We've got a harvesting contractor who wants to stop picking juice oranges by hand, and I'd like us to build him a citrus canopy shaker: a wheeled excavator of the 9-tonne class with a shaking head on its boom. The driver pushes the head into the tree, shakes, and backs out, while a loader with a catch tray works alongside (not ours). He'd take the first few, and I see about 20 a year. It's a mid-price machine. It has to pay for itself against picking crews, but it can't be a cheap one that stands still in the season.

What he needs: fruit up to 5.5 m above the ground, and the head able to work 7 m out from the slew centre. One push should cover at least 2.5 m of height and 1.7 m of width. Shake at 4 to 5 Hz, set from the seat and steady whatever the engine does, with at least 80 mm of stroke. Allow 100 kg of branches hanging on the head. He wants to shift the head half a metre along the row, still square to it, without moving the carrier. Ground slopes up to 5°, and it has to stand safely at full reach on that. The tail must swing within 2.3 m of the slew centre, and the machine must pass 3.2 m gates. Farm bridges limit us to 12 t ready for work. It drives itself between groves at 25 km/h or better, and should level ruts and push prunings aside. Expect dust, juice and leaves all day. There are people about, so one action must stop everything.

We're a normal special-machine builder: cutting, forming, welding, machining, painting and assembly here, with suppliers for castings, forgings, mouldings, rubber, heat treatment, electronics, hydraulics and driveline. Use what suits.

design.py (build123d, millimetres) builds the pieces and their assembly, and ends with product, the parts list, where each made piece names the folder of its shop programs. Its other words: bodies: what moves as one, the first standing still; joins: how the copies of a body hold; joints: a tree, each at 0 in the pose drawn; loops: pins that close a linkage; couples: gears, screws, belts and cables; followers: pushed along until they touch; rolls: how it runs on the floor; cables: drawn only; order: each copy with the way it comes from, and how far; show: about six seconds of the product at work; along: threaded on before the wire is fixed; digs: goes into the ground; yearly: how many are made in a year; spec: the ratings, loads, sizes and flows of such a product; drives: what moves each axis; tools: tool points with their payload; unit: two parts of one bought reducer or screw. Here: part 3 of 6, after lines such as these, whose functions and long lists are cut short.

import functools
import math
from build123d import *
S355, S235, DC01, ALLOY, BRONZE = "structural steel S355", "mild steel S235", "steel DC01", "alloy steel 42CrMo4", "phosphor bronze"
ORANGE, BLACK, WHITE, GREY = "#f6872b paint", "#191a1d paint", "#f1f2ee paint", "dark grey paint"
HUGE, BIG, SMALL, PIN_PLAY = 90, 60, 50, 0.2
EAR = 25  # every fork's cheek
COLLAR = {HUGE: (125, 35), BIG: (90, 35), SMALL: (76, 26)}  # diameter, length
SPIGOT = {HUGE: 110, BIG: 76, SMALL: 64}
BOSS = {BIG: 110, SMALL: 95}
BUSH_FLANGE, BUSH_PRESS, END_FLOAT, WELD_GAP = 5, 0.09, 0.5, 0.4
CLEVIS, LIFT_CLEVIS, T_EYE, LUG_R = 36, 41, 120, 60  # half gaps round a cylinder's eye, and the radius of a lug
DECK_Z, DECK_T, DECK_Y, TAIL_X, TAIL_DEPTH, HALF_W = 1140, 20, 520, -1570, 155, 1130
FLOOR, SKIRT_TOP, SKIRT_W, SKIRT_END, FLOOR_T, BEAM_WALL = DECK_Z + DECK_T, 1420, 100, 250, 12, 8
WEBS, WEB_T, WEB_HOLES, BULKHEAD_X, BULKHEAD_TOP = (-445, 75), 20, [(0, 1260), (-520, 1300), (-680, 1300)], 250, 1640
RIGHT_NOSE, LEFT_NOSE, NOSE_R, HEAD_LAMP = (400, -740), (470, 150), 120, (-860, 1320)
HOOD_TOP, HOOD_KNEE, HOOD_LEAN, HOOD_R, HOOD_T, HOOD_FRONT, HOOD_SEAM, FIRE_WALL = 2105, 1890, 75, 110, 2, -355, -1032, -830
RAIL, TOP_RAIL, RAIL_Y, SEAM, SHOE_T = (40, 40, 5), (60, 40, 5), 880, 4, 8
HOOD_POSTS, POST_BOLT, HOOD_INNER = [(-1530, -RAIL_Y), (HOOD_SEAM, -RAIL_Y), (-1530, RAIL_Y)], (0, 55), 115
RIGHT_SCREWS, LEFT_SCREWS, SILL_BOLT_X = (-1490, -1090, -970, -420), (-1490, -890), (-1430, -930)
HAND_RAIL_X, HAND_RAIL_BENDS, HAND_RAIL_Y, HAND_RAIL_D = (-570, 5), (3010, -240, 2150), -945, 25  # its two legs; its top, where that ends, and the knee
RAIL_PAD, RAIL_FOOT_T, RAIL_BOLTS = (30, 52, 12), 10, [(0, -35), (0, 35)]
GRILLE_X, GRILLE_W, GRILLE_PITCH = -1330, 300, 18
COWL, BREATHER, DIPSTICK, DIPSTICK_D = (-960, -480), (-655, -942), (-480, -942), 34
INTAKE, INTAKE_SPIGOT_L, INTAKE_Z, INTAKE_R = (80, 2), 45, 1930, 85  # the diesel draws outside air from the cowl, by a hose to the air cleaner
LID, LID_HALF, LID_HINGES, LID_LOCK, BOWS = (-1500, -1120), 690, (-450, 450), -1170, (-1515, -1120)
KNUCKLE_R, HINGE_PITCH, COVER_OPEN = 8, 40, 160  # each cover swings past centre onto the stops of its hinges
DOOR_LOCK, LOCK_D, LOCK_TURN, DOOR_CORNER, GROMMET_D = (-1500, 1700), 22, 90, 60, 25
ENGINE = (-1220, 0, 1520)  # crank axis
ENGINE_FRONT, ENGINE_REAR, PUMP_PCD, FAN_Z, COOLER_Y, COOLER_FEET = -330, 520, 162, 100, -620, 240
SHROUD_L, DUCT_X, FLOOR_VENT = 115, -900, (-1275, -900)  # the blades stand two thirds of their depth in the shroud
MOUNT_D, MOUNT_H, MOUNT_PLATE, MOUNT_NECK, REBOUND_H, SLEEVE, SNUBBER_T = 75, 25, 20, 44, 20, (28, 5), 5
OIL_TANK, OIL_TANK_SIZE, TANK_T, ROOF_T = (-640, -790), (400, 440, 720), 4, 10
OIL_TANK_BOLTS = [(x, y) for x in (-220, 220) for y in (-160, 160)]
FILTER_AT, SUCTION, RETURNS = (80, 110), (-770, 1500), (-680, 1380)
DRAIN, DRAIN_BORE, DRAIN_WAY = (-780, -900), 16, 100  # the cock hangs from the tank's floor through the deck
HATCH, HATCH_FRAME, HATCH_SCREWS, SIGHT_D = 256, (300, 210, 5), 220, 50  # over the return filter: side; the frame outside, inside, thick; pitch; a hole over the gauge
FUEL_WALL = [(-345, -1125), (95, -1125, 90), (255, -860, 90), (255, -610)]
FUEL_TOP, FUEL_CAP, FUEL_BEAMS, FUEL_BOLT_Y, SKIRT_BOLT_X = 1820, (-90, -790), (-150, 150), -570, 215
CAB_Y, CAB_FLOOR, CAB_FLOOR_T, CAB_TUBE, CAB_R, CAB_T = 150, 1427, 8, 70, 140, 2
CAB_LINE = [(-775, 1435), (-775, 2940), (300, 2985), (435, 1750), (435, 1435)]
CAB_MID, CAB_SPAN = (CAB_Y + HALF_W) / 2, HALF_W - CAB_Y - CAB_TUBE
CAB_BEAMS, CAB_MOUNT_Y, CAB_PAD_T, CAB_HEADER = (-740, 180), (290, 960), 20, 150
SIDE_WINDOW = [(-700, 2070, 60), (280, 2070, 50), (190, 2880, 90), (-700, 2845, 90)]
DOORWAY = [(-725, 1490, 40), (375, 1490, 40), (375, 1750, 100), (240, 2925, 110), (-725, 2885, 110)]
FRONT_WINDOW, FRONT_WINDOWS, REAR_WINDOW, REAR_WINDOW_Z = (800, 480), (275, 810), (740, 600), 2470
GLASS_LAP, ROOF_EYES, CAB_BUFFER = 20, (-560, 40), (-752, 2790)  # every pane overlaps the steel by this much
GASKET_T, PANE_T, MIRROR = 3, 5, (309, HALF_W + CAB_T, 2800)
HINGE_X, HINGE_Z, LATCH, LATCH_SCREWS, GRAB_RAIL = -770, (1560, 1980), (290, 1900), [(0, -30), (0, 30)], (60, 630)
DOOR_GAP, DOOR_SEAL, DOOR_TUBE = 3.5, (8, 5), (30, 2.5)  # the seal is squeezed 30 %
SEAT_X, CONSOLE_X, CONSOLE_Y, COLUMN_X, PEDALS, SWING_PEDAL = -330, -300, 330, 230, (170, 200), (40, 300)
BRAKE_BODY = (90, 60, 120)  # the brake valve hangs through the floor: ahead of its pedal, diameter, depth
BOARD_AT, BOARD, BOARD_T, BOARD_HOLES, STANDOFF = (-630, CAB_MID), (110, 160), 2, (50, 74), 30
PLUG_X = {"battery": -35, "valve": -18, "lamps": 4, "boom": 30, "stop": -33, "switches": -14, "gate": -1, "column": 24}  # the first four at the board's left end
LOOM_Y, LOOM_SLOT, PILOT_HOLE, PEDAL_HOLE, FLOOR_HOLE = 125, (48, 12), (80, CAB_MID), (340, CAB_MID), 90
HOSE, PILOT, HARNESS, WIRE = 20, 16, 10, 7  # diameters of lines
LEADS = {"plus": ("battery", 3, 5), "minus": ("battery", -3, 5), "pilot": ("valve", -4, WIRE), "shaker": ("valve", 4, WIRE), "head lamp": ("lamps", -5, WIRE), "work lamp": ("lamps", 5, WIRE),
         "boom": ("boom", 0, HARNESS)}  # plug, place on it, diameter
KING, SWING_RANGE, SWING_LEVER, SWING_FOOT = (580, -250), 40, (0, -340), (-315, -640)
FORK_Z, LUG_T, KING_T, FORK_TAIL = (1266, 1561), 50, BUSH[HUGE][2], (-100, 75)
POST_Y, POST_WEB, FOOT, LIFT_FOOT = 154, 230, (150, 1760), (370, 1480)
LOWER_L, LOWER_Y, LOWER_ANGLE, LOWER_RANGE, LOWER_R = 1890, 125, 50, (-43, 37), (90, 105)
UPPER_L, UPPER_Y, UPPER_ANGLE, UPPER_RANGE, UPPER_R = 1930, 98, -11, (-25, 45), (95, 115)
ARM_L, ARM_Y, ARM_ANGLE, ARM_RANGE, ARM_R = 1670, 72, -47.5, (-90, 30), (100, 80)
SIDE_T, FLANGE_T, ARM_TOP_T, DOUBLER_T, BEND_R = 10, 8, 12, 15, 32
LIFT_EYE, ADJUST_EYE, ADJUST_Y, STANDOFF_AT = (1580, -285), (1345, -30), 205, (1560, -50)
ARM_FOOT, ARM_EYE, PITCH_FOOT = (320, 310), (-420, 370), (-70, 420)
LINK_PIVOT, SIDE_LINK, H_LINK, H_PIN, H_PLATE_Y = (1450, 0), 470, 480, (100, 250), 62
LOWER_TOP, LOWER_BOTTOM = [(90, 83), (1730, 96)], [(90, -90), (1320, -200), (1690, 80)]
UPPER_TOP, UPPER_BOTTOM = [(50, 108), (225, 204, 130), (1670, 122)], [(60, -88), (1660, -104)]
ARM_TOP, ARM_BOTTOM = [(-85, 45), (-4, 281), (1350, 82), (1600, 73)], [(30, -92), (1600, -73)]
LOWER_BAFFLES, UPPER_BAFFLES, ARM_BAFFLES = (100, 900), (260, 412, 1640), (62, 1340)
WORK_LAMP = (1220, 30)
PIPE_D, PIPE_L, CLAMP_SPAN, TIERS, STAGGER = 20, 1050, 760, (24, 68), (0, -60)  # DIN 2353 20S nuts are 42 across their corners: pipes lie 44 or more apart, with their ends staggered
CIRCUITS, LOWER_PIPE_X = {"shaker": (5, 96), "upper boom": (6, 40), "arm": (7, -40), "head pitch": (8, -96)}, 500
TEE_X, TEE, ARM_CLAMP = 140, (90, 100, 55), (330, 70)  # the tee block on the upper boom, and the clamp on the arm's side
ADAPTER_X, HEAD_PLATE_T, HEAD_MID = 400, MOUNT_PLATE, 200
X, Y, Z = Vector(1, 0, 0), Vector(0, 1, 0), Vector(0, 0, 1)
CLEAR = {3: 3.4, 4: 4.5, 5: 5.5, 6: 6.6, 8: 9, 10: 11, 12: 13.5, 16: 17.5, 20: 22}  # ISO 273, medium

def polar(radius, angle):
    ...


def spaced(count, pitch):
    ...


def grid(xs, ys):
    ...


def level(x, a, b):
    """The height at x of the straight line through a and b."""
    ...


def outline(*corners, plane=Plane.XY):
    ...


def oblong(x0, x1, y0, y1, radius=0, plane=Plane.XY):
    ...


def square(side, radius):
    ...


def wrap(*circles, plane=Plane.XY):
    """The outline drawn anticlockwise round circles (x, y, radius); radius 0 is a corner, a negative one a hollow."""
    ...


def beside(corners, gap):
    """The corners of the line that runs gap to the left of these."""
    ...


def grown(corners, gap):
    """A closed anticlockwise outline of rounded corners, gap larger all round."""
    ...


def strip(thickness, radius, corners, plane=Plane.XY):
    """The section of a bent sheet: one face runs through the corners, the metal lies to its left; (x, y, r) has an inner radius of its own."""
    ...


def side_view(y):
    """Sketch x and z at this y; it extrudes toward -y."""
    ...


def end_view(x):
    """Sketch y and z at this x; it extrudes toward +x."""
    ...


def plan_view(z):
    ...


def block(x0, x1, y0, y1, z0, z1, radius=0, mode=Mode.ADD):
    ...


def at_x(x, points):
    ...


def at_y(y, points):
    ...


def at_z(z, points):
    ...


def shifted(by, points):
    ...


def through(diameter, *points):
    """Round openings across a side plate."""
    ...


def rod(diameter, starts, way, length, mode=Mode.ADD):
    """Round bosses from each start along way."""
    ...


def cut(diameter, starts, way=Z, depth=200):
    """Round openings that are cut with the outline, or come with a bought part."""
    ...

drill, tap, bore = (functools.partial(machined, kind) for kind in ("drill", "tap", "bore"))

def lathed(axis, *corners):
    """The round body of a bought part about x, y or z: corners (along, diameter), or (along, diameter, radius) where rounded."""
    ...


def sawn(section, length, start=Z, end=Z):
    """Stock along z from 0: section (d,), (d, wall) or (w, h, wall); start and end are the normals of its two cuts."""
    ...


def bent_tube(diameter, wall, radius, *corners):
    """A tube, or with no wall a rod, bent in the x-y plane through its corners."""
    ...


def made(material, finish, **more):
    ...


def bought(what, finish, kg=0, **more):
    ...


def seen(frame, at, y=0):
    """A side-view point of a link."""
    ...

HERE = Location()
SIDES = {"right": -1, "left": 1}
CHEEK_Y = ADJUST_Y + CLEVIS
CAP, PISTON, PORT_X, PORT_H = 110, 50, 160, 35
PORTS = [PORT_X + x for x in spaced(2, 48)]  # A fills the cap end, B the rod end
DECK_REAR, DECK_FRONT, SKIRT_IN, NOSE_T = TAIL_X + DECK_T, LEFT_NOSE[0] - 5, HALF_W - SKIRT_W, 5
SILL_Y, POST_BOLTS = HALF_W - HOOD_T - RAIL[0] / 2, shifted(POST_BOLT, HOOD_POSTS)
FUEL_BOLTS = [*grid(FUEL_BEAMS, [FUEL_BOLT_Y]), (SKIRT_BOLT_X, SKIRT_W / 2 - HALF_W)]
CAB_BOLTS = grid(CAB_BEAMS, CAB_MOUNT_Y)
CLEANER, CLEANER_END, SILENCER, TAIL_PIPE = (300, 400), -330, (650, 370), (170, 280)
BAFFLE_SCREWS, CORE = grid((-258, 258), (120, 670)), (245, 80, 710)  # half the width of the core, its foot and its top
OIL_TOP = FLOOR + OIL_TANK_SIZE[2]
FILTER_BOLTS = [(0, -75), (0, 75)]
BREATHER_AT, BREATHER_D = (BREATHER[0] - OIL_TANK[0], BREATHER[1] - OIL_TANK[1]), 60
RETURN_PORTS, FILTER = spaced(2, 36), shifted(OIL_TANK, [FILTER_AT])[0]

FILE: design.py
@bought("weld-on tank flange with two ports G3/8", GREY, 0.4, material=S235)
def make_return_port():
    """The brake valve and the column's valves dump here, past cooler and filter, so that no back pressure holds a brake on."""
    with BuildPart() as part:
        block(-36, 36, -18, 18, 0, 20, 8)
        cut(10, [(x, 0, 0) for x in RETURN_PORTS], Z, 20)
    return part.part


@made(S235, ORANGE)
def make_oil_tank_floor():
    with BuildPart() as part:
        x, y = OIL_TANK_BOLTS[-1][0] + 20, OIL_TANK_SIZE[1] / 2 + 8
        extrude(oblong(-x, x, -y, y, 15), TANK_T)
        cut(CLEAR[10], OIL_TANK_BOLTS)
        cut(DRAIN_BORE, [Vector(DRAIN) - Vector(OIL_TANK)])
    return part.part


@made(S235, ORANGE)
def make_oil_tank_roof():
    with BuildPart() as part:
        x, y = OIL_TANK_SIZE[0] / 2 + 8, OIL_TANK_SIZE[1] / 2 + 8
        extrude(oblong(-x, x, -y, y, 15), ROOF_T)
        cut(111, [FILTER_AT])
        cut(50, [BREATHER_AT])
        cut(DIPSTICK_D - 8, [Vector(DIPSTICK) - Vector(OIL_TANK)])
        tap(8, at_z(ROOF_T, shifted(FILTER_AT, FILTER_BOLTS)), -Z, ROOF_T)
    return part.part


@bought("tank-top return filter, 250 L/min, with gasket and clogging gauge", GREY, 6)
def make_oil_filter():
    with BuildPart() as part:
        lathed(Z, (-600, 60), (-350, 60), (-350, 110), (0, 110), (0, 180), (10, 180), (10, 120), (110, 120, 12))
        rod(50, [(0, 0, 110)], Z, 25)  # the gauge faces up
        cut(CLEAR[8], FILTER_BOLTS, Z, 10)
    return part.part


@bought("weld-on filler neck with breather cap, 355 high", ORANGE, 2.4, material=S235)
def make_oil_breather():
    with BuildPart() as part:
        lathed(Z, (0, BREATHER_D), (255, BREATHER_D), (255, 86), (355, 86, 28))
        cut(50, [(0, 0, 0)], Z, 255)
    return part.part


FUEL_FLOOR, FUEL_H = SKIRT_TOP + TANK_T, FUEL_TOP - SKIRT_TOP - TANK_T - ROOF_T
FUEL_BACK = (FUEL_WALL[0][0], FUEL_WALL[-1][1])
FUEL_DRAW, FUEL_WAY = (-280, -680), (-490, FUEL_TOP + 30)


@made(S235, ORANGE)
def make_fuel_tank_front():
    with BuildPart() as part:
        extrude(strip(TANK_T, 0, FUEL_WALL), FUEL_H)
    return part.part


@made(S235, ORANGE)
def make_fuel_tank_back():
    with BuildPart() as part:
        extrude(strip(TANK_T, 8, [(FUEL_WALL[-1][0] - TANK_T, FUEL_BACK[1]), FUEL_BACK, (FUEL_BACK[0], FUEL_WALL[0][1] + TANK_T)]), FUEL_H)
    return part.part


@made(S235, ORANGE)
def make_fuel_tank_floor():
    with BuildPart() as part:
        inner = FUEL_BOLT_Y + 25
        extrude(outline((FUEL_BACK[0] - 5, -HALF_W), (RIGHT_NOSE[0], -HALF_W, NOSE_R + NOSE_T), (*RIGHT_NOSE, 30), (290, inner, 30), (FUEL_BACK[0] - 5, inner, 10)), TANK_T)
        cut(CLEAR[8], FUEL_BOLTS)
    return part.part


@made(S235, ORANGE)
def make_fuel_tank_roof():
    with BuildPart() as part:
        extrude(outline(*grown([(*FUEL_WALL[0], 0), *FUEL_WALL[1:3], (*FUEL_WALL[3], 0), (*FUEL_BACK, 8)], 4)), ROOF_T)
        cut(60, [FUEL_CAP])
        cut(21, [FUEL_DRAW])
    return part.part


@bought("weld-in fuel pickup with strainer, return pipe and vent", "zinc steel", 0.5, material=S235)
def make_fuel_pickup():
    with BuildPart() as part:
        lathed(Z, (FUEL_FLOOR + 15 - FUEL_TOP, 20), (0, 20), (0, 44), (5, 44))
        block(-14, 14, -14, 14, 5, FUEL_WAY[1] - FUEL_TOP + 14, 4)
    return part.part


@bought("weld-on fuel filler neck with locking cap", "black plastic", 0.7, material=S235)
def make_fuel_cap():
    with BuildPart() as part:
        lathed(Z, (0, 72), (25, 72), (25, 115), (55, 115, 10))
        cut(60, [(0, 0, 0)], Z, 25)
    return part.part


# ---------------------------------------------------------------- hood: two side doors and a lid on hinges, each with a lock; the panel over the oil tank is screwed on

HOOD_REAR, WALL_T, SILL_Z = TAIL_X + SEAM, 3, SKIRT_TOP + RAIL[1] / 2
RAIL_Z_MID, LID_Y = HOOD_TOP - HOOD_T - TOP_RAIL[1] / 2, RAIL_Y - SEAM / 2
SCREW_Y = (RAIL_Y - 15, RAIL_Y + 15)
HINGE_SCREWS = [[x + k for x in xs for k in spaced(2, HINGE_PITCH)] for xs in (RIGHT_SCREWS[:2], LEFT_SCREWS)]  # these hold the bonnet too
BONNET_SCREWS = grid([*HINGE_SCREWS[0], *RIGHT_SCREWS[2:]], [-SCREW_Y[0]]) + grid(HINGE_SCREWS[1], [SCREW_Y[0]])
LID_SCREWS, BOW_L = [y + k for y in LID_HINGES for k in spaced(2, HINGE_PITCH)], 2 * (RAIL_Y - TOP_RAIL[0] / 2 - 5)
LOCK_GRIP, KEEPER_T = HOOD_T + RAIL[0], 15
LEAN = Vector(0, HOOD_LEAN, HOOD_TOP - HOOD_KNEE).normalized()


def hood_side(x0, x1):
    """A right-hand panel: upright, leaning in, and rolled over onto the top rail."""
    line = [(-RAIL_Y - SEAM / 2, HOOD_TOP), (HOOD_LEAN - HALF_W, HOOD_TOP), (-HALF_W, HOOD_KNEE), (-HALF_W, SKIRT_TOP + SEAM)]
    extrude(strip(HOOD_T, HOOD_R, line, end_view(x0)), x1 - x0)


def grille(x):
    knee = Vector(x, -HALF_W, HOOD_KNEE)
    for way, count in ((-Z, 6), (LEAN, 7)):
        face = Plane(knee, x_dir=X, z_dir=X.cross(way))
        extrude([oblong(-GRILLE_W / 2, GRILLE_W / 2, 24 + k * GRILLE_PITCH, 36 + k * GRILLE_PITCH, plane=face) for k in range(count)], 2 * HOOD_T, both=True, mode=Mode.SUBTRACT)


@made(DC01, ORANGE)
def make_cooler_door():
    with BuildPart() as part:
        hood_side(HOOD_REAR, HOOD_SEAM - SEAM / 2)
        fillet(part.edges().filter_by(Axis.Y).group_by(Axis.Z)[0].sort_by(Axis.X)[-1], DOOR_CORNER)
        grille(GRILLE_X)
        cut(LOCK_D + WELD_GAP, at_y(-HALF_W, [DOOR_LOCK]), Y, HOOD_T)
    return part.part


@made(DC01, ORANGE)
def make_tank_door():
    with BuildPart() as part:
        hood_side(HOOD_SEAM + SEAM / 2, HOOD_FRONT)
        cut(CLEAR[5], at_z(HOOD_TOP, grid(RIGHT_SCREWS[2:], [-SCREW_Y[1]])), -Z, HOOD_T)
        cut(CLEAR[5], at_y(-HALF_W, grid(RIGHT_SCREWS[2:], [SILL_Z])), Y, HOOD_T)
        for x, y, d in ((*BREATHER, BREATHER_D), (*DIPSTICK, DIPSTICK_D), (HAND_RAIL_X[0], HAND_RAIL_Y, HAND_RAIL_D)):  # open notches: it slides off past the two necks and the hand rail
            extrude(wrap((x, y, d / 2 + 1.5), (x, -RAIL_Y, d / 2 + 1.5), plane=plan_view(HOOD_TOP)), -HOOD_T, mode=Mode.SUBTRACT)
    return part.part


@made(DC01, ORANGE)
def make_pump_door():
    """Drawn as a right-hand panel, and fitted turned half round."""
    with BuildPart() as part:
        hood_side(-FIRE_WALL, -HOOD_REAR)
        grille(-GRILLE_X)
        x, z = -ENGINE[0] - TAIL_PIPE[0], ENGINE[2] + TAIL_PIPE[1] + 25
        extrude(wrap((x, z, 38), (x, z - 35, 38), plane=side_view(-HALF_W)), -HOOD_T, mode=Mode.SUBTRACT)  # it swings up off the tail pipe
        cut(LOCK_D + WELD_GAP, [(-DOOR_LOCK[0], -HALF_W, DOOR_LOCK[1])], Y, HOOD_T)
    return part.part

@made(DC01, ORANGE)
def make_bonnet():
    with BuildPart() as part:
        extrude(outline((HOOD_REAR, -LID_Y), (HOOD_FRONT, -LID_Y), (HOOD_FRONT, HOOD_INNER), (FIRE_WALL, HOOD_INNER, 6), (FIRE_WALL, LID_Y), (HOOD_REAR, LID_Y)), HOOD_T)
        extrude(oblong(LID[0] - SEAM / 2, LID[1] + SEAM / 2, -LID_HALF - SEAM, LID_HALF + SEAM, 20 + SEAM), HOOD_T, mode=Mode.SUBTRACT)
        extrude([Pos(GRILLE_X + 20, -775 + y) * oblong(-160, 160, -6, 6) for y in spaced(7, GRILLE_PITCH)], HOOD_T, mode=Mode.SUBTRACT)  # cooling air
        cut(CLEAR[5], BONNET_SCREWS + grid(BOWS[:1], LID_SCREWS))
        extrude(Pos(FILTER) * square(HATCH + SEAM, 20), HOOD_T, mode=Mode.SUBTRACT)
        cut(INTAKE[0] - 2 * INTAKE[1], [COWL])
    return part.part


@made(DC01, ORANGE)
def make_engine_lid():  # over the radiator's cap and the engine's filler
    with BuildPart() as part:
        extrude(oblong(LID[0] + SEAM / 2, LID[1] - SEAM / 2, -LID_HALF, LID_HALF, 20), HOOD_T)
        cut(LOCK_D + WELD_GAP, [(LID_LOCK, 0)])
    return part.part


HATCH_HOLES = grid(spaced(2, HATCH_SCREWS), spaced(2, HATCH_SCREWS))


@made(S235, ORANGE)
def make_hatch_frame():
    """Welded under the bonnet; the whole return filter lifts out through it."""
    with BuildPart() as part:
        outer, inner, thick = HATCH_FRAME
        extrude(square(outer, 20) - square(inner, 40), thick)
        tap(6, at_z(thick, HATCH_HOLES), -Z, thick)
    return part.part


@made(DC01, ORANGE)
def make_filter_hatch():
    """Lies flush in the bonnet. The clogging gauge is read through its finger hole."""
    with BuildPart() as part:
        extrude(square(HATCH, 20 - SEAM / 2), HOOD_T)
        cut(CLEAR[6], HATCH_HOLES)
        cut(SIGHT_D, [(0, 0, 0)])
    return part.part


@made(S235, ORANGE)
def make_intake_spigot():
    """Welded under the bonnet, below the cowl."""
    with BuildPart() as part:
        sawn(INTAKE, INTAKE_SPIGOT_L)
    return part.part


@made(S235, ORANGE)
def make_bonnet_bow():
    """Carries the bonnet from rail to rail, and the lid."""
    with BuildPart() as part:
        sawn(RAIL, BOW_L)
        tap(5, [(0, RAIL[1] / 2, BOW_L / 2 + y) for y in LID_SCREWS], -Y, RAIL[2])
    return part.part


COVER_HINGE, COVER_LOCK = f"butt hinge 60 with a stop at {COVER_OPEN} degrees, one leaf to screw and one to weld", f"weld-on quarter-turn cam lock {LOCK_D} with detent, {LOCK_GRIP} grip"


@bought(COVER_HINGE, ORANGE, 0.13, material=S235)
def make_cover_hinge():
    with BuildPart() as part:
        face = 4 - KNUCKLE_R
        lathed(Z, (-30, 2 * KNUCKLE_R), (-12, 2 * KNUCKLE_R), (-12, 7.9), (12, 7.9), (12, 2 * KNUCKLE_R), (30, 2 * KNUCKLE_R))
        block(-32, -KNUCKLE_R - 1, -KNUCKLE_R, face, -30, 30)
        for z in (-30, 12):
            block(-KNUCKLE_R - 1, -1, -KNUCKLE_R, face, z, z + 18)
        near, far = (tuple(Vector(x, face).rotate(Axis.Z, COVER_OPEN))[:2] for x in (12, 30))
        extrude(outline(near, far, (far[0], face), (near[0], face), plane=plan_view(-9)), 18)  # stop
        cut(CLEAR[5], [(SCREW_Y[0] - RAIL_Y, face, z) for z in spaced(2, HINGE_PITCH)], -Y)
    return part.part


@bought(COVER_HINGE, ORANGE, 0.09, material=S235)
def make_cover_leaf():
    with BuildPart() as part:
        rod(2 * KNUCKLE_R - 1, [(0, 0, -11.8)], Z, 23.6)
        block(1, KNUCKLE_R + 1, -KNUCKLE_R, 4 - KNUCKLE_R, -11.8, 11.8)
        block(KNUCKLE_R + 1, 40, -KNUCKLE_R, 4 - KNUCKLE_R, -30, 30)
        cut(8, [(0, 0, -30)])
    return part.part


@bought(COVER_LOCK, "blackened steel", 0.09, material=S235)
def make_lock_barrel():
    with BuildPart() as part:
        lathed(Z, (0.2 - LOCK_GRIP, LOCK_D), (-HOOD_T - 4, LOCK_D), (-HOOD_T - 4, 40), (-HOOD_T, 40), (-HOOD_T, LOCK_D), (4, LOCK_D, 1))
        cut(12.1, [(0, 0, 4)], -Z)
        extrude(outline((0, 0), *(polar(10, angle) for angle in range(-15, LOCK_TURN + 16, 30)), plane=plan_view(4)), -4, mode=Mode.SUBTRACT)
    return part.part


@bought(COVER_LOCK, "blackened steel", 0.07, material=S235)
def make_lock_cam():
    with BuildPart() as part:
        lathed(Z, (-LOCK_GRIP, 12), (4.1, 12), (4.1, 20), (7, 20, 1))
        extrude(outline((0, 0), polar(9, -15), polar(9, 15), plane=plan_view(4.1)), -3.5)  # stop
        block(-12, 50, -10, 10, -LOCK_GRIP - 4, -LOCK_GRIP, 4)
        block(-5, 5, -1, 1, 4.5, 7, mode=Mode.SUBTRACT)  # key slot
    return part.part


@made(S235, ORANGE)
def make_lock_keeper():  # stands on the sill
    with BuildPart() as part:
        extrude(outline((HOOD_REAR + 4, SKIRT_TOP + RAIL[1]), (DOOR_LOCK[0] + 20, SKIRT_TOP + RAIL[1]), (DOOR_LOCK[0] - 30, DOOR_LOCK[1] - 70), (DOOR_LOCK[0] - 30, DOOR_LOCK[1] + 10, 4), (HOOD_REAR + 4, DOOR_LOCK[1] + 10, 4),
                        plane=side_view(KEEPER_T / 2)), KEEPER_T)
    return part.part


@made(DC01, ORANGE)
def make_cooler_baffle():
    """With the duct wall it shuts the cooler's face off from the engine bay, so that the fan draws outside air only."""
    with BuildPart() as part:
        top, foot, bow = HOOD_TOP - HOOD_T - 3, FLOOR + 10, RAIL[0] / 2 + 3
        notches = [(x + way * bow, z) for x in BOWS[::-1] for way, z in ((1, top), (1, top - RAIL[1]), (-1, top - RAIL[1]), (-1, top))]
        extrude(outline((DECK_REAR + 3, foot), (DUCT_X - WALL_T - 2, foot), (DUCT_X - WALL_T - 2, top), *notches, (HOOD_REAR, top), (HOOD_REAR, SKIRT_TOP + 3), (DECK_REAR + 3, SKIRT_TOP + 3), plane=side_view(0)), HOOD_T)
        extrude(oblong(ENGINE[0] - CORE[0], ENGINE[0] + CORE[0], FLOOR + CORE[1], FLOOR + CORE[2], 10, side_view(0)), HOOD_T, mode=Mode.SUBTRACT)
        through(CLEAR[6], *shifted((ENGINE[0], FLOOR), BAFFLE_SCREWS))
    return part.part


@made(DC01, ORANGE)
def make_duct_wall():
    with BuildPart() as part:
        inner, top, sill_in = COOLER_Y - 80, HOOD_TOP - HOOD_T - 2, RAIL[0] / 2 - SILL_Y
        skin = beside([(-HALF_W, SKIRT_TOP + RAIL[1]), (-HALF_W, HOOD_KNEE, HOOD_R), (HOOD_LEAN - HALF_W, HOOD_TOP, HOOD_R), (-RAIL_Y - TOP_RAIL[0] / 2, HOOD_TOP)], -HOOD_T - 2)
        rail = [(-RAIL_Y + way * TOP_RAIL[0] / 2, RAIL_Z_MID - TOP_RAIL[1] / 2) for way in (-1, 1)]
        extrude(outline(*skin, *rail, (rail[1][0], top), (inner, top), (inner, FLOOR + 3), (3 - SKIRT_IN, FLOOR + 3), (3 - SKIRT_IN, SKIRT_TOP + 3), (sill_in, SKIRT_TOP + 3), (sill_in, SKIRT_TOP + RAIL[1]),
                        plane=end_view(-WALL_T)), WALL_T)
    return part.part


@bought("weld-on dipstick neck with cap, 275 high", ORANGE, 0.8, material=S235)
def make_dipstick():
    with BuildPart() as part:
        lathed(Z, (0, DIPSTICK_D), (240, DIPSTICK_D), (240, 60), (275, 60, 12))
        cut(DIPSTICK_D - 8, [(0, 0, 0)], Z, 240)
    return part.part


COWL_LINE = [(-85, 120), (30, 110), (85, 0)]


@made(DC01, ORANGE)
def make_cowl():
    with BuildPart() as part:
        extrude(strip(HOOD_T, 20, COWL_LINE, side_view(100)), 200)
    return part.part


@made(DC01, ORANGE)
def make_cowl_cheek():
    with BuildPart() as part:
        extrude(outline(*beside([COWL_LINE[0], (*COWL_LINE[1], 20), COWL_LINE[2]], HOOD_T)[:2], (COWL_LINE[2][0] + HOOD_T, 0), (COWL_LINE[0][0], 0), plane=side_view(HOOD_T / 2)), HOOD_T)
    return part.part


def hood_wall(side, *foot):
    edge = beside([(-HALF_W, SKIRT_TOP), (-HALF_W, HOOD_KNEE, HOOD_R), (HOOD_LEAN - HALF_W, HOOD_TOP, HOOD_R), (-side * HOOD_INNER, HOOD_TOP)], -HOOD_T)
    extrude(outline(*[(-side * c[0], *c[1:]) for c in edge], (HOOD_INNER, SKIRT_TOP), *foot, plane=end_view(-WALL_T)), WALL_T)


@made(DC01, ORANGE)
def make_hood_front():
    with BuildPart() as part:
        hood_wall(-1, (WEBS[1] - 10, SKIRT_TOP), (WEBS[1] - 10, 1900, 40), (WEBS[0] + 25, 1900, 40), (WEBS[0] + 25, SKIRT_TOP))
        cut(GROMMET_D, [(-WALL_T, *FUEL_WAY)], X)
    return part.part


@made(DC01, ORANGE)
def make_fire_wall():
    with BuildPart() as part:
        hood_wall(1)
    return part.part


def sill(end):
    sawn(RAIL, end - WALL_T - HOOD_REAR)
    for size, way in ((16, 1), (CLEAR[8], -1)):  # the screw's head passes the upper wall and bears on the lower one
        drill(size, [(0, way * RAIL[1] / 2, x - HOOD_REAR) for x in SILL_BOLT_X], -way * Y, RAIL[2])


def top_rail(end, screws):
    sawn(TOP_RAIL, end - WALL_T - HOOD_REAR)
    tap(5, [(y - math.copysign(RAIL_Y, y), TOP_RAIL[1] / 2, x - HOOD_REAR) for x, y in screws], -Y, TOP_RAIL[2])


@made(S235, ORANGE)
def make_right_sill():
    with BuildPart() as part:
        sill(HOOD_FRONT)
        tap(5, [(-RAIL[0] / 2, 0, x - HOOD_REAR) for x in RIGHT_SCREWS[2:]], X, RAIL[2])
    return part.part


@made(S235, ORANGE)
def make_left_sill():
    with BuildPart() as part:
        sill(FIRE_WALL)
    return part.part


@made(S235, ORANGE)
def make_right_top_rail():
    with BuildPart() as part:
        top_rail(HOOD_FRONT, grid(HINGE_SCREWS[0], [-SCREW_Y[0]]) + grid(RIGHT_SCREWS[2:], [-y for y in SCREW_Y]))
    return part.part


@made(S235, ORANGE)
def make_left_top_rail():
    with BuildPart() as part:
        top_rail(FIRE_WALL, grid(HINGE_SCREWS[1], SCREW_Y[:1]))
    return part.part


@made(S235, ORANGE)
def make_hood_post():
    with BuildPart() as part:
        sawn(RAIL, RAIL_Z_MID - TOP_RAIL[1] / 2 - FLOOR - SHOE_T)
    return part.part


@made(S235, ORANGE)
def make_post_foot():
    with BuildPart() as part:
        extrude(oblong(-RAIL[0] / 2, RAIL[0] / 2, -28, POST_BOLT[1] + 20, 5), SHOE_T)
        cut(CLEAR[10], [(0, 0), POST_BOLT])  # vent, bolt
    return part.part


RAIL_PADS = [Vector(x, HAND_RAIL_Y, z) for x, z in zip(HAND_RAIL_X, (OIL_TOP, FUEL_TOP))]  # one on the roof of each tank


@made(S355, BLACK)
def make_hand_rail():
    with BuildPart() as part:
        (rear, front), (top, end, knee) = ((pad.X, pad.Z + RAIL_PAD[2] + RAIL_FOOT_T) for pad in RAIL_PADS), HAND_RAIL_BENDS
        bent_tube(HAND_RAIL_D, 0, 75, rear, (rear[0], top), (end, top), (front[0], knee), front)
    return part.part


def rail_plate(thickness):
    extrude(oblong(-RAIL_PAD[0], RAIL_PAD[0], -RAIL_PAD[1], RAIL_PAD[1], 10), thickness)


@made(S355, BLACK)
def make_hand_rail_foot():
    with BuildPart() as part:
        rail_plate(RAIL_FOOT_T)
        cut(CLEAR[10], RAIL_BOLTS)
    return part.part


@made(S235, ORANGE)
def make_hand_rail_pad():  # keeps the threads out of the tank
    with BuildPart() as part:
        rail_plate(RAIL_PAD[2])
        tap(10, at_z(RAIL_PAD[2], RAIL_BOLTS), -Z, RAIL_PAD[2])
    return part.part


# ---------------------------------------------------------------- cab: two bent hoops, skinned

CAB_BASE, CAB_SKIN = CAB_FLOOR + CAB_FLOOR_T, beside(CAB_LINE, CAB_TUBE / 2)
SLOPE = (seen(HERE, CAB_SKIN[3]) - seen(HERE, CAB_SKIN[2])).normalized()
HEADER = seen(HERE, CAB_SKIN[2]) + SLOPE * (CAB_HEADER + CAB_TUBE / 2)
# Faces that carry panes: z points out of the cab.
FRONT_FACES = [Plane(HEADER + Y * CAB_MID + SLOPE * s + SLOPE.cross(Y) * CAB_T, x_dir=Y, z_dir=SLOPE.cross(Y)).location for s in FRONT_WINDOWS]
REAR_FACE = Plane((CAB_SKIN[0][0] - CAB_T, CAB_MID, REAR_WINDOW_Z), x_dir=-Y, z_dir=-X).location
FRONT_OPENING, REAR_OPENING = ([(x * w / 2, y * h / 2, 50) for x, y in ((-1, -1), (1, -1), (1, 1), (-1, 1))] for w, h in (FRONT_WINDOW, REAR_WINDOW))
SEAT_BOLTS, PAIR_BOLTS = grid((-170, 170), (-150, 150)), [(0, -55), (0, 55)]
CONSOLES = [(CONSOLE_X, CAB_MID + side * CONSOLE_Y) for side in SIDES.values()]
CONSOLE_HOLES = shifted((115, 0), CONSOLES)
FLOOR_HOLES = [PILOT_HOLE, PEDAL_HOLE, *CONSOLE_HOLES]
CONTROLS = [*CONSOLES, (COLUMN_X, CAB_MID), *((PEDALS[0], CAB_MID + side * PEDALS[1]) for side in (1, -1)), SWING_PEDAL]  # the pedals: brake, travel, boom swing
BRAKE_AT = (CONTROLS[3][0] + BRAKE_BODY[0], CONTROLS[3][1])
BOARD_POSTS = grid((-BOARD_HOLES[0], BOARD_HOLES[0]), (-BOARD_HOLES[1], BOARD_HOLES[1]))
COVER_SCREWS, COVER_X, COVER_H, COVER_HALF, COVER_T = [(-85, 0), (85, 0)], BOARD[0] / 2 + 12, 68, 150, 1.5
PLUG_Z = CAB_FLOOR + STANDOFF + 7
DOOR_T, MULLION = 3, -270


def loom_slot(more):
    return oblong(-LOOM_SLOT[0] - more, LOOM_SLOT[0] + more, -LOOM_SLOT[1] - more, LOOM_SLOT[1] + more, 8 + more)


def daylight(window):
    """The opening in the steel behind a window; its pane is 6 larger than the window, and its gasket lies on steel all over."""
    return grown(window, 6 - GLASS_LAP)


@made(S235, ORANGE)
def make_cab_hoop():
    with BuildPart() as part:
        bent_tube(CAB_TUBE, 3, CAB_R, *CAB_LINE)
    return part.part


@made(S235, GREY)
def make_cab_floor():
    with BuildPart() as part:
        extrude(oblong(CAB_SKIN[0][0] - 6, CAB_SKIN[-1][0] + 6, CAB_Y - 3, HALF_W + 3, 20), CAB_FLOOR_T)
        cut(MOUNT_NECK, CAB_BOLTS)
        cut(FLOOR_HOLE, FLOOR_HOLES)
        cut(BRAKE_BODY[1] + 2, [BRAKE_AT])
        extrude(Pos(BOARD_AT[0], BOARD_AT[1] + LOOM_Y) * loom_slot(0), CAB_FLOOR_T, mode=Mode.SUBTRACT)
        tap(8, at_z(CAB_FLOOR_T, shifted((SEAT_X, CAB_MID), SEAT_BOLTS) + [p for at in CONTROLS for p in shifted(at, PAIR_BOLTS)]), -Z, CAB_FLOOR_T)
        tap(6, at_z(CAB_FLOOR_T, shifted(BOARD_AT, COVER_SCREWS)), -Z, CAB_FLOOR_T)
        drill(4.2, at_z(CAB_FLOOR_T, shifted(BOARD_AT, BOARD_POSTS)), -Z, CAB_FLOOR_T)
    return part.part


@made(S235, GREY)
def make_mount_seat():  # brings the floor up to the thickness that a mount grips
    with BuildPart() as part:
        rod(MOUNT_D + 10, [(0, 0, 0)], Z, MOUNT_PLATE - CAB_FLOOR_T)
        cut(MOUNT_NECK, [(0, 0, 0)])
    return part.part


def cab_wall(opening):
    extrude(outline(CAB_LINE[0], *((*c, CAB_R) for c in CAB_LINE[1:-1]), CAB_LINE[-1]), CAB_T)
    extrude(outline(*opening), CAB_T, mode=Mode.SUBTRACT)


@made(DC01, ORANGE)
def make_cab_right_wall():
    with BuildPart() as part:
        cab_wall(daylight(SIDE_WINDOW))
    return part.part


@made(DC01, ORANGE)
def make_cab_left_wall():
    with BuildPart() as part:
        cab_wall(DOORWAY)
    return part.part


@made(DC01, ORANGE)
def make_cab_roof():
    """Rear wall, roof and header in one sheet."""
    with BuildPart() as part:
        extrude(strip(CAB_T, CAB_R + CAB_TUBE / 2, [*CAB_SKIN[:3], (HEADER.X, HEADER.Z)], side_view(CAB_MID + CAB_SPAN / 2)), CAB_SPAN)
        extrude(REAR_FACE * outline(*daylight(REAR_OPENING)), -CAB_T, mode=Mode.SUBTRACT)
    return part.part


@made(DC01, ORANGE)
def make_cab_front():
    with BuildPart() as part:
        extrude(strip(CAB_T, CAB_R + CAB_TUBE / 2, [(HEADER.X, HEADER.Z), *CAB_SKIN[3:]], side_view(CAB_MID + CAB_SPAN / 2)), CAB_SPAN)
        extrude([face * outline(*daylight(FRONT_OPENING)) for face in FRONT_FACES], -CAB_T, mode=Mode.SUBTRACT)
    return part.part


@made(DC01, ORANGE)
def make_cab_door():
    with BuildPart() as part:
        extrude(outline(*grown(DOORWAY, 22)), DOOR_T)
        extrude(outline(*daylight(SIDE_WINDOW)), DOOR_T, mode=Mode.SUBTRACT)
        cut(40, [LATCH])
        cut(CLEAR[6], shifted(LATCH, LATCH_SCREWS))
    return part.part


@made(S235, ORANGE)
def make_door_frame():
    """Stiffens the door from inside; its two ends leave room for the latch."""
    with BuildPart() as part:
        a, b, c, d, e = (corner[:2] for corner in grown(DOORWAY, -DOOR_TUBE[0] / 2 - 4))
        end = LATCH[1] + 40
        bent_tube(*DOOR_TUBE, 90, c, b, a, e, d, (level(end, c[::-1], d[::-1]), end))
    return part.part


@bought("self-adhesive EPDM foam strip 8 x 5", "black rubber", 0.03, material="foam")
def make_door_seal():
    with BuildPart() as part:
        extrude(outline(*grown(DOORWAY, 2 * DOOR_SEAL[0])) - outline(*grown(DOORWAY, DOOR_SEAL[0])), DOOR_SEAL[1])
    return part.part


DOOR_BACK = HALF_W + CAB_T + DOOR_GAP
DOOR_FACE, DOOR_AXIS, DOOR_SWING = DOOR_BACK + DOOR_T, (HINGE_X, HALF_W + CAB_T + 10), 110
LEAF = (DOOR_FACE - DOOR_AXIS[1], DOOR_FACE - DOOR_AXIS[1] + 6)


@bought("weld-on lift-off hinge 20 x 120, pin half with stop", BLACK, 0.28, material=S235)
def make_hinge_pin():
    with BuildPart() as part:
        lathed(Z, (-60, 20, 6), (0, 20), (0, 11.9), (40, 11.9))
        extrude(Rot(0, 0, DOOR_SWING) * outline((0, -45), (45, -20), (45, 30), (10, 30), (10, -1), (0, -1), plane=side_view(LEAF[1])), -7)
    return part.part


@bought("weld-on lift-off hinge 20 x 120, eye half", BLACK, 0.25, material=S235)
def make_hinge_eye():
    with BuildPart() as part:
        lathed(Z, (0.2, 18), (60, 18, 6))
        block(0, 75, *LEAF, 0.2, 54)
        cut(12, [(0, 0, 0)], Z, 41)
    return part.part


LATCH_UNIT = "quarter-turn door latch with lever handle and detent, for a 40 hole"
CAM_Z, CAM_T, LATCH_H, LATCH_TURN = HALF_W - DOOR_FACE, 5, 22, 90  # the cam bears on the inside of the cab's wall


@bought(LATCH_UNIT, "black plastic", 0.3)
def make_latch_body():
    with BuildPart() as part:
        lathed(Z, (CAM_Z + 0.2, 39.5), (0, 39.5), (0, 78), (LATCH_H, 78, 4))
        cut(18.1, [(0, 0, LATCH_H)], -Z)
        extrude(outline((0, 0), *(polar(30, angle) for angle in range(-15, LATCH_TURN + 16, 30)), plane=plan_view(LATCH_H)), -6, mode=Mode.SUBTRACT)
        tap(6, at_z(0, LATCH_SCREWS), Z, 14)
    return part.part


@bought(LATCH_UNIT, "black plastic", 0.25)
def make_latch_handle():
    with BuildPart() as part:
        lathed(Z, (CAM_Z, 18), (LATCH_H + 0.1, 18), (LATCH_H + 0.1, 40), (LATCH_H + 30, 40, 6))
        block(-130, 0, -13, 13, LATCH_H + 14, LATCH_H + 28, 6)
        extrude(outline((0, 0), polar(25, -15), polar(25, 15), plane=plan_view(LATCH_H + 0.1)), -5)  # stop
        block(-5, 5, -5, 5, CAM_Z - CAM_T + 0.3, CAM_Z)
        tap(6, [(0, 0, CAM_Z - CAM_T + 0.3)], Z, 16)
    return part.part


@bought("latch cam 88 with inside grip, for a 10 square", "zinc steel", 0.2)
def make_latch_cam():
    with BuildPart() as part:
        extrude(outline((-100, -12, 6), (88, -12, 6), (88, 12, 6), (-100, 12, 6), plane=plan_view(CAM_Z)), -CAM_T - 2)
        rod(22, [(-88, 0, CAM_Z)], -Z, 40)
        extrude(outline((0, CAM_Z), (-12, CAM_Z - 2), (-12, CAM_Z), plane=end_view(55)), 40, mode=Mode.SUBTRACT)  # the ramp that draws the door onto its seal
        block(-5.05, 5.05, -5.05, 5.05, CAM_Z - CAM_T, CAM_Z, mode=Mode.SUBTRACT)
        cut(CLEAR[6], [(0, 0, CAM_Z)], -Z, 10)
    return part.part


def gasket(opening):
    extrude(outline(*grown(opening, 16)) - outline(*daylight(opening)), GASKET_T)


def pane(opening):
    extrude(outline(*grown(daylight(opening), GLASS_LAP)), PANE_T)


@made("rubber CR", "black rubber")
def make_side_gasket():
    with BuildPart() as part:
        gasket(SIDE_WINDOW)
        block(MULLION - 14, MULLION + 14, SIDE_WINDOW[0][1], level(MULLION, *SIDE_WINDOW[2:]), 0, GASKET_T)
    return part.part


@made("rubber CR", "black rubber")
def make_front_gasket():
    with BuildPart() as part:
        gasket(FRONT_OPENING)
    return part.part


@made("rubber CR", "black rubber")
def make_rear_gasket():
    with BuildPart() as part:
        gasket(REAR_OPENING)
    return part.part


@bought("toughened safety glass 5 mm, side pane", "clear", 9.3, material="glass")
def make_side_pane():
    with BuildPart() as part:
        pane(SIDE_WINDOW)
    return part.part


@bought("toughened safety glass 5 mm, front pane", "clear", 4.8, material="glass")
def make_front_pane():
    with BuildPart() as part:
        pane(FRONT_OPENING)
    return part.part


@bought("toughened safety glass 5 mm, rear pane", "clear", 5.6, material="glass")
def make_rear_pane():
    with BuildPart() as part:
        pane(REAR_OPENING)
    return part.part


@made(S235, BLACK)
def make_grab_rail():  # beside the door
    with BuildPart() as part:
        bent_tube(22, 2, 44, (0, GRAB_RAIL[0]), (-90, GRAB_RAIL[0]), (-90, GRAB_RAIL[1]), (0, GRAB_RAIL[1]))
    return part.part


@bought("rear-view mirror 150 x 220 on a weld-on arm", "black plastic", 1.1, material=S235)
def make_mirror():
    with BuildPart() as part:
        rod(16, [(0, 0, 0)], Y, 40)
        rod(18, [(-10, 35, 0)], X, 110)
        extrude(oblong(20, 170, -170, 50, 30, end_view(90)), 32)
    return part.part


@bought("weld-on lifting eye, 0.5 t", ORANGE, 0.11, material=S235)
def make_roof_eye():
    with BuildPart() as part:
        extrude(wrap((-28, 0, 0), (28, 0, 0), (0, 22, 20), plane=side_view(5)), 10)
        through(20, (0, 22))
    return part.part


@bought("self-adhesive rubber buffer 40 x 12", "black rubber", 0.015, material="rubber EPDM")
def make_cab_buffer():
    with BuildPart() as part:
        lathed(Z, (0, 40), (12, 36, 6))
    return part.part


@bought("suspension seat with belt", "dark grey plastic", 32)
def make_seat():
    with BuildPart() as part:
        block(-190, 190, -170, 170, 0, 5, 15)
        block(-140, 140, -120, 120, 0, 340, 20)
        extrude(outline((-200, 330, 20), (260, 350, 30), (260, 460, 50), (-110, 440, 40), (-190, 1020, 45), (-290, 1010, 45), plane=side_view(235)), 470)
        cut(CLEAR[8], SEAT_BOLTS, Z, 5)
    return part.part


def pedestal():
    block(-45, 45, -70, 70, 0, 5, 10)
    cut(CLEAR[8], PAIR_BOLTS, Z, 5)


STOP_AT = (-120, 0, 600)


@bought("control console: two-axis pilot joystick with held shaker switch, one-axis pilot lever, gate switch and arm rest", "black plastic", 8,
        threads=[{"male": False, "d": 22, "pitch": 1.5, "from": STOP_AT, "to": Vector(STOP_AT) - Z * 20}])
def make_console():
    with BuildPart() as part:
        pedestal()
        block(-35, 35, -35, 35, 0, 490, 8)
        extrude(outline((-230, 480, 20), (200, 480, 20), (230, 560, 20), (170, STOP_AT[2], 20), (-230, STOP_AT[2], 20), plane=side_view(70)), 140)
        add(Pos(130, 0, STOP_AT[2] - 2) * Solid.make_cone(38, 12, 70))
        add(Pos(130, 0, STOP_AT[2] + 65) * Solid.make_cone(16, 22, 120))
        rod(14, [(20, 0, STOP_AT[2] - 2)], Z, 110)
        add(Pos(20, 0, STOP_AT[2] + 115) * Solid.make_sphere(18))
        cut(22, [STOP_AT], -Z, 50)
    return part.part


@bought("emergency stop button, 22 mm, 2 NC contacts, 24 V 10 A", "#c0281e plastic", 0.08, threads=[{"male": True, "d": 22, "pitch": 1.5, "from": [0, 0, 0], "to": [0, 0, -16]}])
def make_stop_button():
    with BuildPart() as part:
        lathed(Z, (-45, 20), (-16, 20), (-16, 22), (0, 22), (0, 30), (15, 30), (15, 40), (30, 40, 10))
    return part.part


@bought("panel potentiometer, 22 mm, 10k, with detented knob, IP65", "black plastic", 0.05, threads=[{"male": True, "d": 22, "pitch": 1.5, "from": [0, 0, 0], "to": [0, 0, -16]}])
def make_speed_dial():
    """Sets the shaker from 4 to 5 Hz; the monitor shows each crank's speed."""
    with BuildPart() as part:
        lathed(Z, (-35, 20), (-16, 20), (-16, 22), (0, 22), (0, 38), (3, 38), (3, 24), (22, 22, 3))
    return part.part


@bought("steering column with orbitrol valve, wheel, key switch, monitor with four speed inputs, and pilot-fed valves for axle lock, gear shift and parking brake", "black plastic", 14)
def make_steering_column():
    with BuildPart() as part:
        pedestal()
        rod(64, [(0, 0, 0)], Z, 520)
        top = Plane((0, 0, 500), z_dir=Z.rotate(Axis.Y, -20))
        add(top * Solid.make_cylinder(36, 250))
        add(top * Pos(0, 0, 245) * Solid.make_torus(170, 14))
        extrude(top.offset(238) * oblong(-20, 20, -168, 168), 14)
        extrude(top.offset(90) * oblong(20, 90, -90, 90, 15), 90)
    return part.part


def treadle():
    pedestal()
    extrude(outline((-30, 0), (30, 0), (30, 90), (110, 140), (102, 152), (-90, 32), (-82, 20), (-30, 50), plane=side_view(35)), 70)


@bought("pilot pedal valve, rocking both ways", "black plastic", 2.5)
def make_pedal():
    with BuildPart() as part:
        treadle()
    return part.part


@bought("dual-circuit power brake valve with pedal and tank port, 6 MPa", "black plastic", 5)
def make_brake_valve():
    with BuildPart() as part:
        ahead, size, depth = BRAKE_BODY
        treadle()
        block(0, ahead + size / 2 + 10, -45, 45, 0, 5, 10)
        rod(size, [(ahead, 0, 25)], -Z, depth + 25)
    return part.part


@bought(f"STANDOFF M3x{STANDOFF}", "zinc steel")
def make_standoff():
    with BuildPart() as part:
        rod(4.2, [(0, 0, 0)], Z, STANDOFF)
        cut(3, [(0, 0, 0)])
    return part.part


@made("FR4", "green")
def make_relay_board():
    with BuildPart() as part:
        extrude(oblong(-BOARD[0] / 2, BOARD[0] / 2, -BOARD[1] / 2, BOARD[1] / 2), BOARD_T)
        cut(3.2, BOARD_POSTS)
    return part.part


@made(DC01, GREY)
def make_board_cover():
    with BuildPart() as part:
        x, foot = COVER_X, COVER_SCREWS[1][0] + 12
        extrude(strip(COVER_T, COVER_T, [(-foot, 0), (-x, 0), (-x, COVER_H), (x, COVER_H), (x, 0), (foot, 0)], side_view(COVER_HALF)), 2 * COVER_HALF)
        cut(CLEAR[6], COVER_SCREWS, Z, 2)
    return part.part


def cover_wall():
    x = COVER_X + COVER_T
    extrude(outline((-x, 0), (x, 0), (x, COVER_H + COVER_T, 3), (-x, COVER_H + COVER_T, 3)), WALL_T)


@made(DC01, GREY)
def make_cover_end():  # the cab's own leads come in here
    with BuildPart() as part:
        cover_wall()
        cut(GROMMET_D, [(0, PLUG_Z - CAB_BASE)])
    return part.part


@made(DC01, GREY)
def make_blank_cover_end():
    with BuildPart() as part:
        cover_wall()
    return part.part


@bought("split rubber cable entry for 7 leads, for a 96 x 24 slot", "black rubber", 0.03, material="rubber CR")
def make_loom_seal():
    with BuildPart() as part:
        extrude(loom_slot(0), -CAB_FLOOR_T)
        extrude(loom_slot(6), 2)
        for plug, pin, d in LEADS.values():
            cut(d + 0.4, [(PLUG_X[plug] + pin, 0, 2)], -Z)
    return part.part


# ---------------------------------------------------------------- swing post

COLLAR_HOLE = {d: size + WELD_GAP for d, size in SPIGOT.items()}
POST_BOTTOM, POST_TOP = FORK_Z[0] - CLEVIS - EAR, FORK_Z[1] + CLEVIS + EAR


def fork_outline(*more):
    return outline((POST_WEB, -POST_Y), (POST_WEB, POST_Y), (90, POST_Y), (*FORK_TAIL, 70), (FORK_TAIL[0], -FORK_TAIL[1], 70), *more, (90, -POST_Y))


@made(S355, ORANGE)
def make_post_side():
    with BuildPart() as part:
        extrude(outline((100, POST_BOTTOM), (310, POST_BOTTOM, 25), (310, 1670, 80), (205, 1905, 70), (0, 1740, 40), (0, 1675, 15), (100, 1675, 20), plane=side_view(EAR / 2)), EAR)
        through(COLLAR_HOLE[BIG], FOOT)
    return part.part


@made(S355, ORANGE)
def make_post_web():
    with BuildPart() as part:
        extrude(oblong(-POST_Y, POST_Y, POST_BOTTOM, POST_TOP, plane=end_view(0)), 20)
    return part.part


@made(S355, ORANGE)
def make_post_fork():
    """The two plates of the upper fork; those of the lower one carry the swing lever."""
    with BuildPart() as part:
        extrude(fork_outline(), EAR)
        cut(COLLAR_HOLE[HUGE], [(0, 0, 0)])
    return part.part


@made(S355, ORANGE)
def make_post_lever():
    with BuildPart() as part:
        extrude(fork_outline((-LUG_R, SWING_LEVER[1] - LUG_R, 55), (LUG_R, SWING_LEVER[1] - LUG_R, 55)), EAR)
        cut(COLLAR_HOLE[HUGE], [(0, 0, 0)])
        cut(COLLAR_HOLE[SMALL], [SWING_LEVER])
    return part.part


@made(S355, ORANGE)
def make_lift_lug():
    with BuildPart() as part:
        extrude(wrap((POST_WEB + 20, POST_BOTTOM + 10, 0), (410, POST_BOTTOM + 50, 40), (*LIFT_FOOT, 70), (POST_WEB + 20, 1560, 0), plane=side_view(EAR / 2)), EAR)
        through(COLLAR_HOLE[BIG], LIFT_FOOT)
    return part.part


# ---------------------------------------------------------------- booms and arm: welded boxes, the flanges set in for the fillet


def flange(corners, half, thickness=FLANGE_T):
    extrude(strip(thickness, BEND_R - thickness, corners, side_view(half)), 2 * half)


def baffle(x, bottom, top, half, top_t=FLANGE_T):
    """A diaphragm across a box, vented."""
    floor, roof = ([level(x + k, *face) for k in (0, FLANGE_T)] for face in (beside(bottom[:2], FLANGE_T), beside(top, -top_t)))
    z0, z1 = max(floor), min(roof)
    extrude(oblong(-half, half, z0, z1, plane=end_view(x)), FLANGE_T)
    cut(16, [(x, 0, z0 + 25)], X)


def doubler(x, radius):
    extrude(wrap((x, 0, radius - 12), (x - 210, 0, 60), plane=side_view(DOUBLER_T / 2)), DOUBLER_T)
    through(COLLAR_HOLE[BIG], (x, 0))


@made(S355, ORANGE)
def make_lower_boom_side():
    with BuildPart() as part:
        extrude(wrap((0, 0, LOWER_R[0]), (1290, -406, -200), (*LIFT_EYE, 80), (LOWER_L, 0, LOWER_R[1]), plane=side_view(SIDE_T / 2)), SIDE_T)
        through(BOSS[BIG] + WELD_GAP, (0, 0))
        through(COLLAR[BIG][0] + WELD_GAP, LIFT_EYE)
        through(COLLAR_HOLE[BIG], (LOWER_L, 0))
        tap(10, at_y(-SIDE_T / 2, [WORK_LAMP]), Y, SIDE_T)
    return part.part


@made(S355, ORANGE)
def make_lower_boom_top():
    with BuildPart() as part:
        flange(LOWER_TOP[::-1], LOWER_Y)
    return part.part


@made(S355, ORANGE)
def make_lower_boom_bottom():
    with BuildPart() as part:
        flange(LOWER_BOTTOM, LOWER_Y)
    return part.part

@made(S355, ORANGE)
def make_lower_foot_baffle():
    with BuildPart() as part:
        baffle(LOWER_BAFFLES[0], LOWER_BOTTOM, LOWER_TOP, LOWER_Y)
    return part.part


@made(S355, ORANGE)
def make_lower_mid_baffle():
    with BuildPart() as part:
        baffle(LOWER_BAFFLES[1], LOWER_BOTTOM, LOWER_TOP, LOWER_Y)
    return part.part


@made(S355, ORANGE)
def make_knuckle_doubler():
    with BuildPart() as part:
        doubler(LOWER_L, LOWER_R[1])
    return part.part


@made(S355, ORANGE)
def make_cheek_standoff():
    with BuildPart() as part:
        sawn((100, 140, 8), CHEEK_Y - LOWER_Y - SIDE_T)
    return part.part


@made(S355, ORANGE)
def make_outer_cheek():
    with BuildPart() as part:
        x, z = STANDOFF_AT
        extrude(wrap((*LIFT_EYE, 72), (x + 35, z + 55, 30), (x - 35, z + 55, 30), plane=side_view(EAR / 2)), EAR)
        through(COLLAR_HOLE[BIG], LIFT_EYE)
        through(20, STANDOFF_AT)  # vent
    return part.part


@made(S355, ORANGE)
def make_upper_boom_side():
    with BuildPart() as part:
        extrude(wrap((0, 0, UPPER_R[0]), (UPPER_L, 0, UPPER_R[1]), (255, 62, 148), plane=side_view(SIDE_T / 2)), SIDE_T)
        through(BOSS[BIG] + WELD_GAP, (0, 0))
        through(COLLAR[BIG][0] + WELD_GAP, ADJUST_EYE)
        through(COLLAR_HOLE[BIG], (UPPER_L, 0))
    return part.part


@made(S355, ORANGE)
def make_upper_boom_top():
    with BuildPart() as part:
        flange(UPPER_TOP[::-1], UPPER_Y)
    return part.part


@made(S355, ORANGE)
def make_upper_boom_bottom():
    with BuildPart() as part:
        flange(UPPER_BOTTOM, UPPER_Y)
    return part.part


@made(S355, ORANGE)
def make_upper_root_baffle():
    with BuildPart() as part:
        baffle(UPPER_BAFFLES[0], UPPER_BOTTOM, UPPER_TOP[1:], UPPER_Y)
    return part.part


@made(S355, ORANGE)
def make_upper_lug_baffle():  # under the toes of the arm cylinder's lugs
    with BuildPart() as part:
        baffle(UPPER_BAFFLES[1], UPPER_BOTTOM, UPPER_TOP[1:], UPPER_Y)
    return part.part


@made(S355, ORANGE)
def make_upper_end_baffle():
    with BuildPart() as part:
        baffle(UPPER_BAFFLES[2], UPPER_BOTTOM, UPPER_TOP[1:], UPPER_Y)
    return part.part


@made(S355, ORANGE)
def make_arm_pivot_doubler():
    with BuildPart() as part:
        doubler(UPPER_L, UPPER_R[1])
    return part.part


@made(S355, ORANGE)
def make_arm_cylinder_lug():
    with BuildPart() as part:
        x0, x1 = ARM_FOOT[0] - 55, ARM_FOOT[0] + 100
        extrude(wrap((x0, level(x0, *UPPER_TOP[1:]), 0), (x1, level(x1, *UPPER_TOP[1:]), 0), (*ARM_FOOT, LUG_R), plane=side_view(EAR / 2)), EAR)
        through(COLLAR_HOLE[SMALL], ARM_FOOT)
    return part.part


@made(S355, ORANGE)
def make_arm_side():
    with BuildPart() as part:
        extrude(wrap((0, 0, ARM_R[0]), (ARM_L, 0, ARM_R[1]), (1350, 90, 0), (18, 252, 34), plane=side_view(FLANGE_T / 2)), FLANGE_T)
        through(BOSS[BIG] + WELD_GAP, (0, 0))
        through(BOSS[SMALL] + WELD_GAP, LINK_PIVOT, (ARM_L, 0))
    return part.part


@made(S355, ORANGE)
def make_arm_top():
    with BuildPart() as part:
        flange(ARM_TOP[::-1], ARM_Y, ARM_TOP_T)
    return part.part


@made(S355, ORANGE)
def make_arm_bottom():
    with BuildPart() as part:
        flange(ARM_BOTTOM, ARM_Y)
        extrude(Plane((LINK_PIVOT[0], 0, level(LINK_PIVOT[0], *ARM_BOTTOM)), z_dir=Y.cross(seen(HERE, ARM_BOTTOM[0]) - seen(HERE, ARM_BOTTOM[1]))) * Face(Wire.make_circle(22)), 20, both=True, mode=Mode.SUBTRACT)  # to the grease nipple
    return part.part


@made(S355, ORANGE)
def make_arm_root_baffle():
    with BuildPart() as part:
        baffle(ARM_BAFFLES[0], ARM_BOTTOM, ARM_TOP[1:3], ARM_Y, ARM_TOP_T)
    return part.part


@made(S355, ORANGE)
def make_arm_end_baffle():
    with BuildPart() as part:
        baffle(ARM_BAFFLES[1], ARM_BOTTOM, ARM_TOP[1:3], ARM_Y, ARM_TOP_T)
    return part.part


@made(S355, ORANGE)
def make_arm_bearing_plate():
    """Carries the arm cylinder's eye and the pitch cylinder's foot."""
    with BuildPart() as part:
        toe = 70
        extrude(wrap((*ARM_TOP[0], 0), (toe, level(toe, *ARM_TOP[1:3]), 0), (*PITCH_FOOT, LUG_R), (*ARM_EYE, LUG_R), plane=side_view(EAR / 2)), EAR)
        extrude(outline(ARM_TOP[0], (*ARM_TOP[1], BEND_R), ARM_TOP[2], plane=side_view(EAR)), 2 * EAR, mode=Mode.SUBTRACT)
        through(COLLAR_HOLE[SMALL], ARM_EYE, PITCH_FOOT)
    return part.part


@made(S355, ORANGE)
def make_side_link():
    with BuildPart() as part:
        extrude(wrap((0, 0, 55), (SIDE_LINK / 2, -1030, -1000), (SIDE_LINK, 0, 55), (SIDE_LINK / 2, 15, 60), plane=side_view(EAR / 2)), EAR)
        through(COLLAR_HOLE[SMALL], (0, 0), (SIDE_LINK, 0))
    return part.part


@made(S355, ORANGE)
def make_h_link_plate():
    with BuildPart() as part:
        extrude(wrap((0, 0, 66), (H_LINK / 2, -1040, -1000), (H_LINK, 0, 66), (H_LINK / 2, 1040, -1000), plane=side_view(DOUBLER_T / 2)), DOUBLER_T)
        through(BOSS[SMALL] + WELD_GAP, (0, 0), (H_LINK, 0))
    return part.part


@made(S355, ORANGE)
def make_h_link_web():
    with BuildPart() as part:
        block(130, H_LINK - 90, DOUBLER_T / 2 - H_PLATE_Y, H_PLATE_Y - DOUBLER_T / 2, -SIDE_T / 2, SIDE_T / 2)
    return part.part


@made(S235, ORANGE)
def make_oil_pipe():
    with BuildPart() as part:
        sawn((PIPE_D, 3), PIPE_L)
    return part.part


@bought("weld-on two-tier group clamp DIN 3015 for 8 pipes of 20 and one line", "zinc steel", 1.3, material=S235)
def make_group_clamp():
    with BuildPart() as part:
        block(-15, 15, 6 - LOWER_Y, LOWER_Y - 6, 0, TIERS[1] + 18)
        cut(PIPE_D, at_x(-15, [*grid([y for _, y in CIRCUITS.values()], TIERS), (0, TIERS[0])]), X)
    return part.part


@bought("weld-on twin clamp DIN 3015 for 2 pipes of 20", "zinc steel", 0.3, material=S235)
def make_twin_clamp():
    with BuildPart() as part:
        block(-15, 15, -14, 14, 0, TIERS[1] + 18)
        cut(PIPE_D, [(-15, 0, z) for z in TIERS], X)
    return part.part


@bought("weld-on double tee block, 28 MPa: two inlets on top, each with an outlet on either side", ORANGE, 3.2, material=S235)
def make_tee_block():
    with BuildPart() as part:
        long, wide, high = TEE
        block(-long / 2, long / 2, -wide / 2, wide / 2, 0, high, 5)
        cut(PILOT - 3, [(x - PORT_X, -wide / 2, high / 2) for x in PORTS], Y)
        cut(PILOT - 3, [(x - PORT_X, 0, high / 2) for x in PORTS])
    return part.part


@bought("weld-on hose guide, 100 x 48 opening", BLACK, 0.4, material=S235)
def make_hose_guide():
    with BuildPart() as part:
        extrude(oblong(-58, 58, 0, 64, 8, end_view(-12)) - oblong(-50, 50, 8, 56, 6, end_view(-12)), 24, dir=X)
    return part.part


@bought("work lamp 24 V 70 W, IP67, with bracket", "black plastic", 0.9)
def make_work_lamp():
    with BuildPart() as part:
        block(-20, 20, -20, 75, 0, 5, 5)
        block(-45, 45, 30, 120, 5, 125, 14)
        cut(CLEAR[10], [(0, 0, 0)])
    return part.part


# ---------------------------------------------------------------- shaker head: adapter and frame


def head_plate():
    extrude(oblong(-240, 240, HEAD_MID - 230, HEAD_MID + 230, 30, end_view(0)), HEAD_PLATE_T)
